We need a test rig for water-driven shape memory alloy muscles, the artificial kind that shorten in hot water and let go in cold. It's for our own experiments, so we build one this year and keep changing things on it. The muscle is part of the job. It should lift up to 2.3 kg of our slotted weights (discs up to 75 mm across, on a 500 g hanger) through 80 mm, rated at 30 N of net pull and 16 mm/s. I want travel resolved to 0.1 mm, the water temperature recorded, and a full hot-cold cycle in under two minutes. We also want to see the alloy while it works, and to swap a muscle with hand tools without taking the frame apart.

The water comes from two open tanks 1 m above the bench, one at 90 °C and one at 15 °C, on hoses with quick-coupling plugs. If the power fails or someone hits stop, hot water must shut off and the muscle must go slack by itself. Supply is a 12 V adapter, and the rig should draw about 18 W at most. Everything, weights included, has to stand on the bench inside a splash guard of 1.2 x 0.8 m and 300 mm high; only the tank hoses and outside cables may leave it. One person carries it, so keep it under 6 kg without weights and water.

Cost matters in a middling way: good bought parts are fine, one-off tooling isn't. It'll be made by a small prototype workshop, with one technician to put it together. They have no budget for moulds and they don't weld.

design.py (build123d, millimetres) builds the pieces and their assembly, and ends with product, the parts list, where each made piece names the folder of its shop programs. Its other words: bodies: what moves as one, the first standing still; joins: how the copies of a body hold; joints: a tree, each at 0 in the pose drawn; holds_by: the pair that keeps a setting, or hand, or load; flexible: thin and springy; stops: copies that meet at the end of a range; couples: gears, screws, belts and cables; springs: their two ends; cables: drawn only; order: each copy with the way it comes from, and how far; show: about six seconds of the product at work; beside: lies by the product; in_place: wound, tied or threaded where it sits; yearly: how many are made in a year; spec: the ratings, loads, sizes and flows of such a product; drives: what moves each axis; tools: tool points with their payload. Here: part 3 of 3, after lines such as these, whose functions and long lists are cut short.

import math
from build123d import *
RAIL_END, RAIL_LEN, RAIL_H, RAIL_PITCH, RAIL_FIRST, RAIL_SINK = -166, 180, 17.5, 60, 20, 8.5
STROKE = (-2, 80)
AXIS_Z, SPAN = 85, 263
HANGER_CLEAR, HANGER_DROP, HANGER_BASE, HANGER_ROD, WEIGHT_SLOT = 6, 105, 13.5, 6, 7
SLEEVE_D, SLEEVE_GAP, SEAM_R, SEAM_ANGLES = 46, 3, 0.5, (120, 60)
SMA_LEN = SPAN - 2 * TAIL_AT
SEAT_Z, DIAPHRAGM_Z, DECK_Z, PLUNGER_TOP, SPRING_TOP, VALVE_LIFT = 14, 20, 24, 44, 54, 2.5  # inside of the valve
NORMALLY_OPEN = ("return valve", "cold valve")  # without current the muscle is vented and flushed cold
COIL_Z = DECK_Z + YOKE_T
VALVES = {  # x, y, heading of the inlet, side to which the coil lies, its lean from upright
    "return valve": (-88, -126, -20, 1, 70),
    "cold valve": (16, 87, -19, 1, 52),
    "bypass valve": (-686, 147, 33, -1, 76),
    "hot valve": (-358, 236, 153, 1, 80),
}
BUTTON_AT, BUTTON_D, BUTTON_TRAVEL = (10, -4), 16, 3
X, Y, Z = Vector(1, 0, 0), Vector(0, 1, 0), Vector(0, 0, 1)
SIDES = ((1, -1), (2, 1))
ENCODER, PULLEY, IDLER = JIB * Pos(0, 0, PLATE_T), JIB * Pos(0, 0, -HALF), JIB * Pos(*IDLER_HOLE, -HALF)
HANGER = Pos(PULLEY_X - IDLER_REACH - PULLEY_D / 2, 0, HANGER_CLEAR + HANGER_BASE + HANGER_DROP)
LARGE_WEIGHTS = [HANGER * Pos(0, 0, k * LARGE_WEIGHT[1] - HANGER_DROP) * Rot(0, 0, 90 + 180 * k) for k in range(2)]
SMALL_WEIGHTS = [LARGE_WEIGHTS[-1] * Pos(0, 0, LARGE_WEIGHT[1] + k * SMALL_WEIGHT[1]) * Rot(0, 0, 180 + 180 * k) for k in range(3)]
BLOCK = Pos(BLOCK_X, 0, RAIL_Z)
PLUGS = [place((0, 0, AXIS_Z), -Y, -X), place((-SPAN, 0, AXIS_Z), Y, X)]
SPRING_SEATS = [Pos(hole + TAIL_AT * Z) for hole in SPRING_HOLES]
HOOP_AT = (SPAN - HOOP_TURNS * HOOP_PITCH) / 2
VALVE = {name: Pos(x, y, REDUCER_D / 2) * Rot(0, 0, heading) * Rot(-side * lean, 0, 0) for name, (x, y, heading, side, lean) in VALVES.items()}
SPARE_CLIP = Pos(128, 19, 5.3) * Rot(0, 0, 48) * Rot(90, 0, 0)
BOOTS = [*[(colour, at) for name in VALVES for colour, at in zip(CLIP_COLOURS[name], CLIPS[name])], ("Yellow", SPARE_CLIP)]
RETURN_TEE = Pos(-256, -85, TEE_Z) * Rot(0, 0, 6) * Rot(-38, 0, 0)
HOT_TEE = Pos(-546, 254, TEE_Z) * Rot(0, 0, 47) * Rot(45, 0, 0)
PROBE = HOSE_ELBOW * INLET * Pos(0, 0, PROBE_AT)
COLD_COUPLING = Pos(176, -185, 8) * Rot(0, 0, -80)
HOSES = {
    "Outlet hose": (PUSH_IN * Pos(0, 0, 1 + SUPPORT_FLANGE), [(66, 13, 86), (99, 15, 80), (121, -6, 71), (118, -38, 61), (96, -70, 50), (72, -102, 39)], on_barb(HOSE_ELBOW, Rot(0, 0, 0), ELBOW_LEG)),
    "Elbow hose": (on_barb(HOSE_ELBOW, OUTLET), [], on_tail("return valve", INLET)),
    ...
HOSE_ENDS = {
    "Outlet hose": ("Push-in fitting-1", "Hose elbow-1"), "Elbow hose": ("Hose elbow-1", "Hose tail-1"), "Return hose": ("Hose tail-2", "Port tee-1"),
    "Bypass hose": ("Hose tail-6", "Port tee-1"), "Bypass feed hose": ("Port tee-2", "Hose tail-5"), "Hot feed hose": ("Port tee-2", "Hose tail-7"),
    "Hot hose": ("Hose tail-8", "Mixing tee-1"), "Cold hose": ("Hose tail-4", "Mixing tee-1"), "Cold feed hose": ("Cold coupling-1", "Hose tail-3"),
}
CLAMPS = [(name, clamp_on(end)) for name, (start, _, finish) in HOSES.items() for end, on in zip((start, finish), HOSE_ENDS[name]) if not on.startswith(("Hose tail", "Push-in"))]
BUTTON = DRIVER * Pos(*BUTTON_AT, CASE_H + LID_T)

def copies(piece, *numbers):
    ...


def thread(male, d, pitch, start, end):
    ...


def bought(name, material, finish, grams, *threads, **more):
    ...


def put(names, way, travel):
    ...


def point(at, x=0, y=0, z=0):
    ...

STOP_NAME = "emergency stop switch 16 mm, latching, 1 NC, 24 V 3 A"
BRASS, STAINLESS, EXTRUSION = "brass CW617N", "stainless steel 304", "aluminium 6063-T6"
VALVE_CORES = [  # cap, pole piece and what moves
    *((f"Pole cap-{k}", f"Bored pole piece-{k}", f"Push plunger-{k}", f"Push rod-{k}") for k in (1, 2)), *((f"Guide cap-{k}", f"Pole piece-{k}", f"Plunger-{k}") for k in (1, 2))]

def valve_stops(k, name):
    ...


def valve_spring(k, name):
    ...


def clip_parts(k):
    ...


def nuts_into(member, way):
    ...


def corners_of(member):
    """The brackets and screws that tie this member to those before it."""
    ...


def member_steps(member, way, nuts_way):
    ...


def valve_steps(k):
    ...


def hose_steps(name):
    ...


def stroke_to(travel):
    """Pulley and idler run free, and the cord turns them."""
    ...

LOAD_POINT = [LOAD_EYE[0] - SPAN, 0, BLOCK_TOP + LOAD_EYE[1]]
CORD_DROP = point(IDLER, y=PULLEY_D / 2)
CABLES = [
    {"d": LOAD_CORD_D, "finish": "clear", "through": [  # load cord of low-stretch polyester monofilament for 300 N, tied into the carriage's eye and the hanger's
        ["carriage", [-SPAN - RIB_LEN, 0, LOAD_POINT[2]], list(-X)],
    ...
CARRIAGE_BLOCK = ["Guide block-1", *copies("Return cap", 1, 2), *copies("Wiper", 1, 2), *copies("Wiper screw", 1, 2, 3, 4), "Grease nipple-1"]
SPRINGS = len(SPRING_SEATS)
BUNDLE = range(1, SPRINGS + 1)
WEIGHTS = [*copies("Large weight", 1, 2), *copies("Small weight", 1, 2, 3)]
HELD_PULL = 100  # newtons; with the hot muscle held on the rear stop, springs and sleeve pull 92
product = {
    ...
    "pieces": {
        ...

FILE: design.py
        "Supply socket": bought("barrel socket 5.5 x 2.1 for boards, 12 V 5 A", "PBT-GF30", "black plastic", 2),
        "Stop socket": bought("header JST B2B-XH-A, 3 A", "PA6", "white plastic", 0.3),
        "Stop plug": bought("plug JST XHP-2, 3 A", "PA6", "white plastic", 0.3),
        "Stop switch": bought(STOP_NAME, "PA6", "black plastic", 9, thread(True, BUTTON_D, 1, [0, 0, 0], [0, 0, -10])),
        "Stop button": bought(STOP_NAME, "PA6", "red plastic", 5),
        "Switch nut": bought("panel nut M16 x 1", BRASS, "chrome", 3, thread(False, BUTTON_D, 1, [0, 0, 0], [0, 0, 3])),
    },
    "bodies": {
        "frame": ["Spine-1"],
        "carriage": [*CARRIAGE_BLOCK, "Moving bracket-1", *copies("Block screw", 1, 2), "End plug-2", *copies("Plug screw", 3, 4), *copies("Plug washer", 1, 2),
                     "Spring holder-2", "Anchor pin-2", "Copper binding-2", *copies("Ferrule", *(SPRINGS + k for k in BUNDLE)), *copies("Sleeve tie", 3, 4), "Swivel elbow-1", "Muscle cover-1"],
        "pulley": ["Encoder shaft-1", "Pulley-1", "Pulley screw-1"],
        "idler": ["Idler-1"],
        "hanger": ["Hanger-1", *WEIGHTS],
        **{f"{name} plunger": [*VALVE_CORES[k - 1][2:], f"Tip seal-{k}"] for k, name in enumerate(VALVES, 1)},
        "button": ["Stop button-1"],
    },
    "joins": [
        *[[f"Copper binding-{k}", f"Spring holder-{k}", "tie"] for k in (1, 2)],
        *[[f"Ferrule-{k}", f"SMA spring-{k}", "crimp"] for k in BUNDLE],
        *[[f"Anchor pin-{k}", f"Spring holder-{k}", "press"] for k in (1, 2)],
        *[[f"Sleeve tie-{k}", "Sleeve-1" if k < 3 else "End plug-2", "tie"] for k in range(1, 5)], ["Sleeve-1", "End plug-1", "press"],  # stretched over the grooved seat
        *[[weight, under, "rests"] for weight, under in zip(WEIGHTS, ["Hanger-1", *WEIGHTS])],
        ["Muscle cover-1", "Moving bracket-1", "rests"],  # hung on the ears, which also keep its nose up
        *[[f"Valve tape-{k}", f"Valve body-{(k + 1) // 2}", "tie"] for k in range(1, 9)],
        *[[f"Thread tape-{k}", f"Hose tail-{k}", "tie"] for k in range(1, 9)],
        *[[f"{name}-1", end, "clamp"] for name, ends in HOSE_ENDS.items() for end in ends],  # by a hose clamp or cap nut on a barb, or by the push-in fitting's claws
        *[[f"Hose clamp-{k}", f"{name}-1", "clamp"] for k, (name, _) in enumerate(CLAMPS, 1)],
        *[[f"Crocodile clip-{k}", f"Coil tab-{k}", "clamp"] for k in range(1, 9)],
        *[[socket, "Driver board-1", "solder"] for socket in (*copies("Coil socket", 1, 2, 3, 4), "Sensor socket-1", "Supply socket-1", "Stop socket-1")],
        *[[f"Coil plug-{k}", f"Coil socket-{k}", "press"] for k in range(1, 5)], *[[f"{name} plug-1", f"{name} socket-1", "press"] for name in ("Sensor", "Stop")],  # plugged in by hand and held by their contacts
    ],
    "joints": [
        {"name": "stroke", "type": "slide", "on": "frame", "moves": "carriage", "at": point(BLOCK, z=RAIL_H / 2), "axis": list(X), "range": list(STROKE)},
        *[{"name": name, "type": "hinge", "on": "frame", "moves": name, "at": point(at), "axis": list(axis)} for name, at, axis in (("pulley", PULLEY, -Y), ("idler", IDLER, Y))],
        {"name": "load", "type": "cord", "on": "frame", "moves": "hanger", "at": CORD_DROP, "axis": list(-Z), "range": [-STROKE[1], -STROKE[0]]},
        *[{"name": name, "type": "slide", "on": "frame", "moves": f"{name} plunger", "at": point(at, z=COIL_Z),  # 0 is without current
           "axis": list((-1 if name in NORMALLY_OPEN else 1) * Plane(at).z_dir), "range": [0, VALVE_LIFT]} for name, at in VALVE.items()],
        {"name": "stop button", "type": "slide", "on": "frame", "moves": "button", "at": point(BUTTON), "axis": list(-Z), "range": [0, BUTTON_TRAVEL], "holds_by": ["Stop switch-1", "Stop button-1"]},
    ],
    "couples": [{"follows": "load", "drive": "stroke", "ratio": -1, "cable": True}],
    "stops": [
        {"joint": "stroke", "at": STROKE[0], "between": ["Moving bracket-1", "Stop bush-1"]},
        {"joint": "stroke", "at": STROKE[1], "between": ["Moving bracket-1", "Stop bush-2"]},
        *[stop for k, name in enumerate(VALVES, 1) for stop in valve_stops(k, name)],
        {"joint": "stop button", "at": BUTTON_TRAVEL, "between": ["Stop button-1", "Stop switch-1"]},
    ],
    "springs": [
        *[{"copy": f"SMA spring-{k}", "from": ["carriage", point(PLUGS[1] * seat)], "to": ["frame", point(PLUGS[1] * seat, z=SMA_LEN)]} for k, seat in enumerate(SPRING_SEATS, 1)],
        *[{"copy": name, "from": ["carriage", point(PLUGS[1], z=z)], "to": ["frame", point(PLUGS[0], z=z)]} for name, z in (("Sleeve-1", SLEEVE_GAP), ("Hoop thread-1", HOOP_AT))],
        *[valve_spring(k, name) for k, name in enumerate(VALVES, 1)],
    ],
    # The coils are drawn out by 115 mm at the start of the stroke and 35 at its end: 1.45% and 0.44% of shear. The sleeve pulls 10 N at the start and none at the end.
    # Hot (G 25 GPa, 1.24 N/mm), the springs pull 43 N at the end, at 110 MPa (138 with Wahl's factor), for which they need water at 77 C. The water's pressure
    # takes 7 N and the guide's seals 3, which leaves 33 N for the 27.5 of weights and hanger. Held at the start, they change over only until the wire's skin
    # has 162 MPa, which is all that 40 K above 50 C give, and pull 82 N. Cold (secant G 3 GPa), they hold 17 N at the start, and 27 with the sleeve, against
    # 31.5 from load and water less the seals: the carriage returns to its stop. Under 1.1 kg the stroke is 50 mm.
    "drives": [{"joint": "stroke", "by": ["Spring holder-1", "Spring holder-2"], "rated": 30, "peak": 74, "speed": 16, "brake": False}],
    "tools": [{"on": "Hanger-1", "at": point(HANGER, z=-HANGER_DROP), "payload_kg": 2.3}],  # the slotted weights
    "cables": CABLES,
    "beside": clip_parts(9),
    "order": [
        {"put": ["Spine-1"]}, nuts_into("Spine-1", X),
        *member_steps("Cross member-1", -X, -Y),
        *member_steps("End member-1", X, -Y),
        *[step for member in copies("Side member", 1, 2) for step in member_steps(member, Z, -X)],
        *member_steps("Cross member-2", -X, -Y),
        *[step for member in copies("Rear member", 1, 2) for step in member_steps(member, Z, -X)],
        *member_steps("Cross member-3", -X, -Y),
        *member_steps("Load arm-1", -X, -X),
        {"group": "jib", "steps": [
            {"put": ["Jib-1"]}, put(["Encoder-1", "Encoder shaft-1"], -Y, 30), put(copies("Encoder screw", 1, 2, 3), Y, 20), put(["Pulley-1"], Y, 20), put(["Pulley screw-1"], Z, 25),
            put(["Idler-1", "Idler hub-1"], Y, 20), put(["Idler screw-1"], Y, 35), put(["Idler nut-1"], -Y, 20)]},
        put(["@jib"], -Y, 70), put(copies("Plate screw", 8, 9), -Y, 60),
        {"group": "gantry", "steps": [
            {"put": ["Bridge-1"]}, nuts_into("Bridge-1", -Y),
            *[step for k, s in SIDES for step in (put([f"Upright-{k}"], s * Y, 30), nuts_into(f"Upright-{k}", Z))],
            *corners_of("Bridge-1")]},
        put(["@gantry"], Z, 40), *corners_of("Upright-1"), *corners_of("Upright-2"),
        put(copies("Cord eyelet", 1, 2), Z, 30), put(copies("Cord screw", 1, 2), Z, 30),
        {"group": "track", "steps": [{"put": ["Rail plate-1"]}, put(["Rail-1"], Z, 40), put(copies("Rail screw", 1, 2, 3), Z, 30), put(copies("Rail nut", 1, 2, 3), -Z, 15)]},
        put(["@track"], Z, 30), put(["L-bracket-1"], Z, 30), put(copies("Plate screw", *range(1, 8)), Z, 20),
        {"group": "block", "steps": [  # it is sold assembled
            {"put": ["Guide block-1", *copies("Return cap", 1, 2), *copies("Wiper", 1, 2)]},
            put(copies("Wiper screw", 1, 2), X, 25), put([*copies("Wiper screw", 3, 4), "Grease nipple-1"], -X, 25)]},
        {"put": ["@block"], "path": [[-98, 0, 0], [0, 0, 70]]},
        put(["Stop bush-2"], Y, 20), put(["Stop screw-2"], Z, 40),
        {"group": "muscle", "steps": [  # it is built and bolted in at its free length, with the coils closed and the carriage forward; the load draws it out
            {"put": ["Spring holder-1"]}, put(copies("SMA spring", *BUNDLE), -X, 25), put(copies("Ferrule", *BUNDLE), X, 10),
            put(["Spring holder-2"], -X, 25), put(copies("Ferrule", *(SPRINGS + k for k in BUNDLE)), -X, 10),
            put(["End plug-1"], X, 30), put(["End plug-2"], -X, 30), put(copies("Anchor pin", 1, 2), -Y, 40),
            {"put": copies("Copper binding", 1, 2), "in_place": "wound"},
            put(["Sleeve-1"], -X, SPAN + 10), {"put": ["Hoop thread-1"], "in_place": "wound"}, *[{"put": [f"Sleeve tie-{k}"], "in_place": "tied"} for k in range(1, 5)]]},
        {"put": ["@muscle"], "path": [[-4, 0, 0], [0, 0, 80]]}, put(copies("Plug screw", 1, 2), X, 20),
        put(["Moving bracket-1"], -X, 90), put(copies("Block screw", 1, 2), Z, 60), put(copies("Plug washer", 1, 2), -X, 20), put(copies("Plug screw", 3, 4), -X, 20),
        put(["Stop bush-1"], Y, 20), put(["Stop screw-1"], Z, 40),  # the rear stop shuts the dog in
        put(["Push-in fitting-1", "Release collar-1"], X, 30), put(["Swivel elbow-1"], -X, 30),
        put(["Tube support-1"], X, 30),  # it is pushed into the outlet hose
        *[step for k in range(1, 5) for step in valve_steps(k)],
        put([*copies("Port tee", 1, 2), "Mixing tee-1", "Hose elbow-1", "Cold coupling-1"], Z, 40), put(["Water probe-1"], Plane(PROBE).z_dir, 20),
        *[step for name in HOSES for step in hose_steps(name)],
        {"group": "board", "steps": [{"put": ["Driver board-1"]}, put([*copies("Coil socket", 1, 2, 3, 4), "Sensor socket-1", "Supply socket-1", "Stop socket-1"], Z, 15)]},
        {"group": "lid", "steps": [{"put": ["Driver lid-1"]}, put(["Stop switch-1", "Stop button-1"], Z, 35), put(["Switch nut-1"], -Z, 30)]},
        put(["Driver case-1"], Z, 50), put(["@board"], Z, 50), put(copies("Case screw", 1, 2, 3, 4), Z, 50), put(["Stop plug-1"], Z, 40),
        put(["@lid"], Z, 40), put(copies("Case screw", 5, 6, 7, 8), Z, 20), {"put": [*copies("Coil plug", 1, 2, 3, 4), "Sensor plug-1"], "path": [[0, 12, 0], [0, 0, 50]]},
        put(["Lead clamp-1"], Z, 30), put(copies("Case screw", 9, 10, 11), Z, 20),
        *[put(clip_parts(k), Plane(at).x_dir, 10) for k, (_, at) in enumerate(BOOTS[:-1], 1)],
        put(clip_parts(9), -Plane(SPARE_CLIP).x_dir, 40),
        put(["Muscle cover-1"], Z, 70),
        {"group": "load", "steps": [{"put": ["Hanger-1"]}, *[put([name], -Plane(at).x_dir, 80) for name, at in zip(WEIGHTS, LARGE_WEIGHTS + SMALL_WEIGHTS)]]},
        {"put": ["@load"], "path": [[0, 0, 70], [-90, 0, 0]]},
    ],
    "show": [
        {"move": {"hot valve": VALVE_LIFT, "cold valve": VALVE_LIFT}, "seconds": 0.3},
        {"move": stroke_to(STROKE[1]), "seconds": 2.4},
        {"move": {"hot valve": 0, "return valve": VALVE_LIFT}, "seconds": 0.3},
        {"move": {"return valve": 0, "cold valve": 0, "bypass valve": VALVE_LIFT}, "seconds": 0.3},
        {"move": stroke_to(0), "seconds": 2.4},
        {"move": {"bypass valve": 0}, "seconds": 0.3},
    ],
    "spec": {
        "grams": 4860,
        "volts": 12, "watts": 18,
        "flows": [
            {"of": "hot water", "bar": 0.1, "in": point(HOT_TEE, z=20), "out": point(RETURN_TEE, z=20),
             "open": {"hot valve": VALVE_LIFT, "cold valve": VALVE_LIFT}, "shut": {"hot valve": 0, "cold valve": VALVE_LIFT}},
            {"of": "water", "bar": 0.1, "in": point(COLD_COUPLING, 20), "out": point(RETURN_TEE, z=20), "open": {"cold valve": 0}, "shut": {"cold valve": VALVE_LIFT}},
        ],
        "loads": [{"on": "Spring holder-1", "newtons": HELD_PULL, "way": list(-X)}, {"on": "Spring holder-2", "newtons": HELD_PULL, "way": list(X)},
                  {"on": "Moving bracket-1", "newtons": HELD_PULL, "way": list(-X), "at": LOAD_POINT}, {"in": "Sleeve-1", "bar": 0.1}],
    },
}
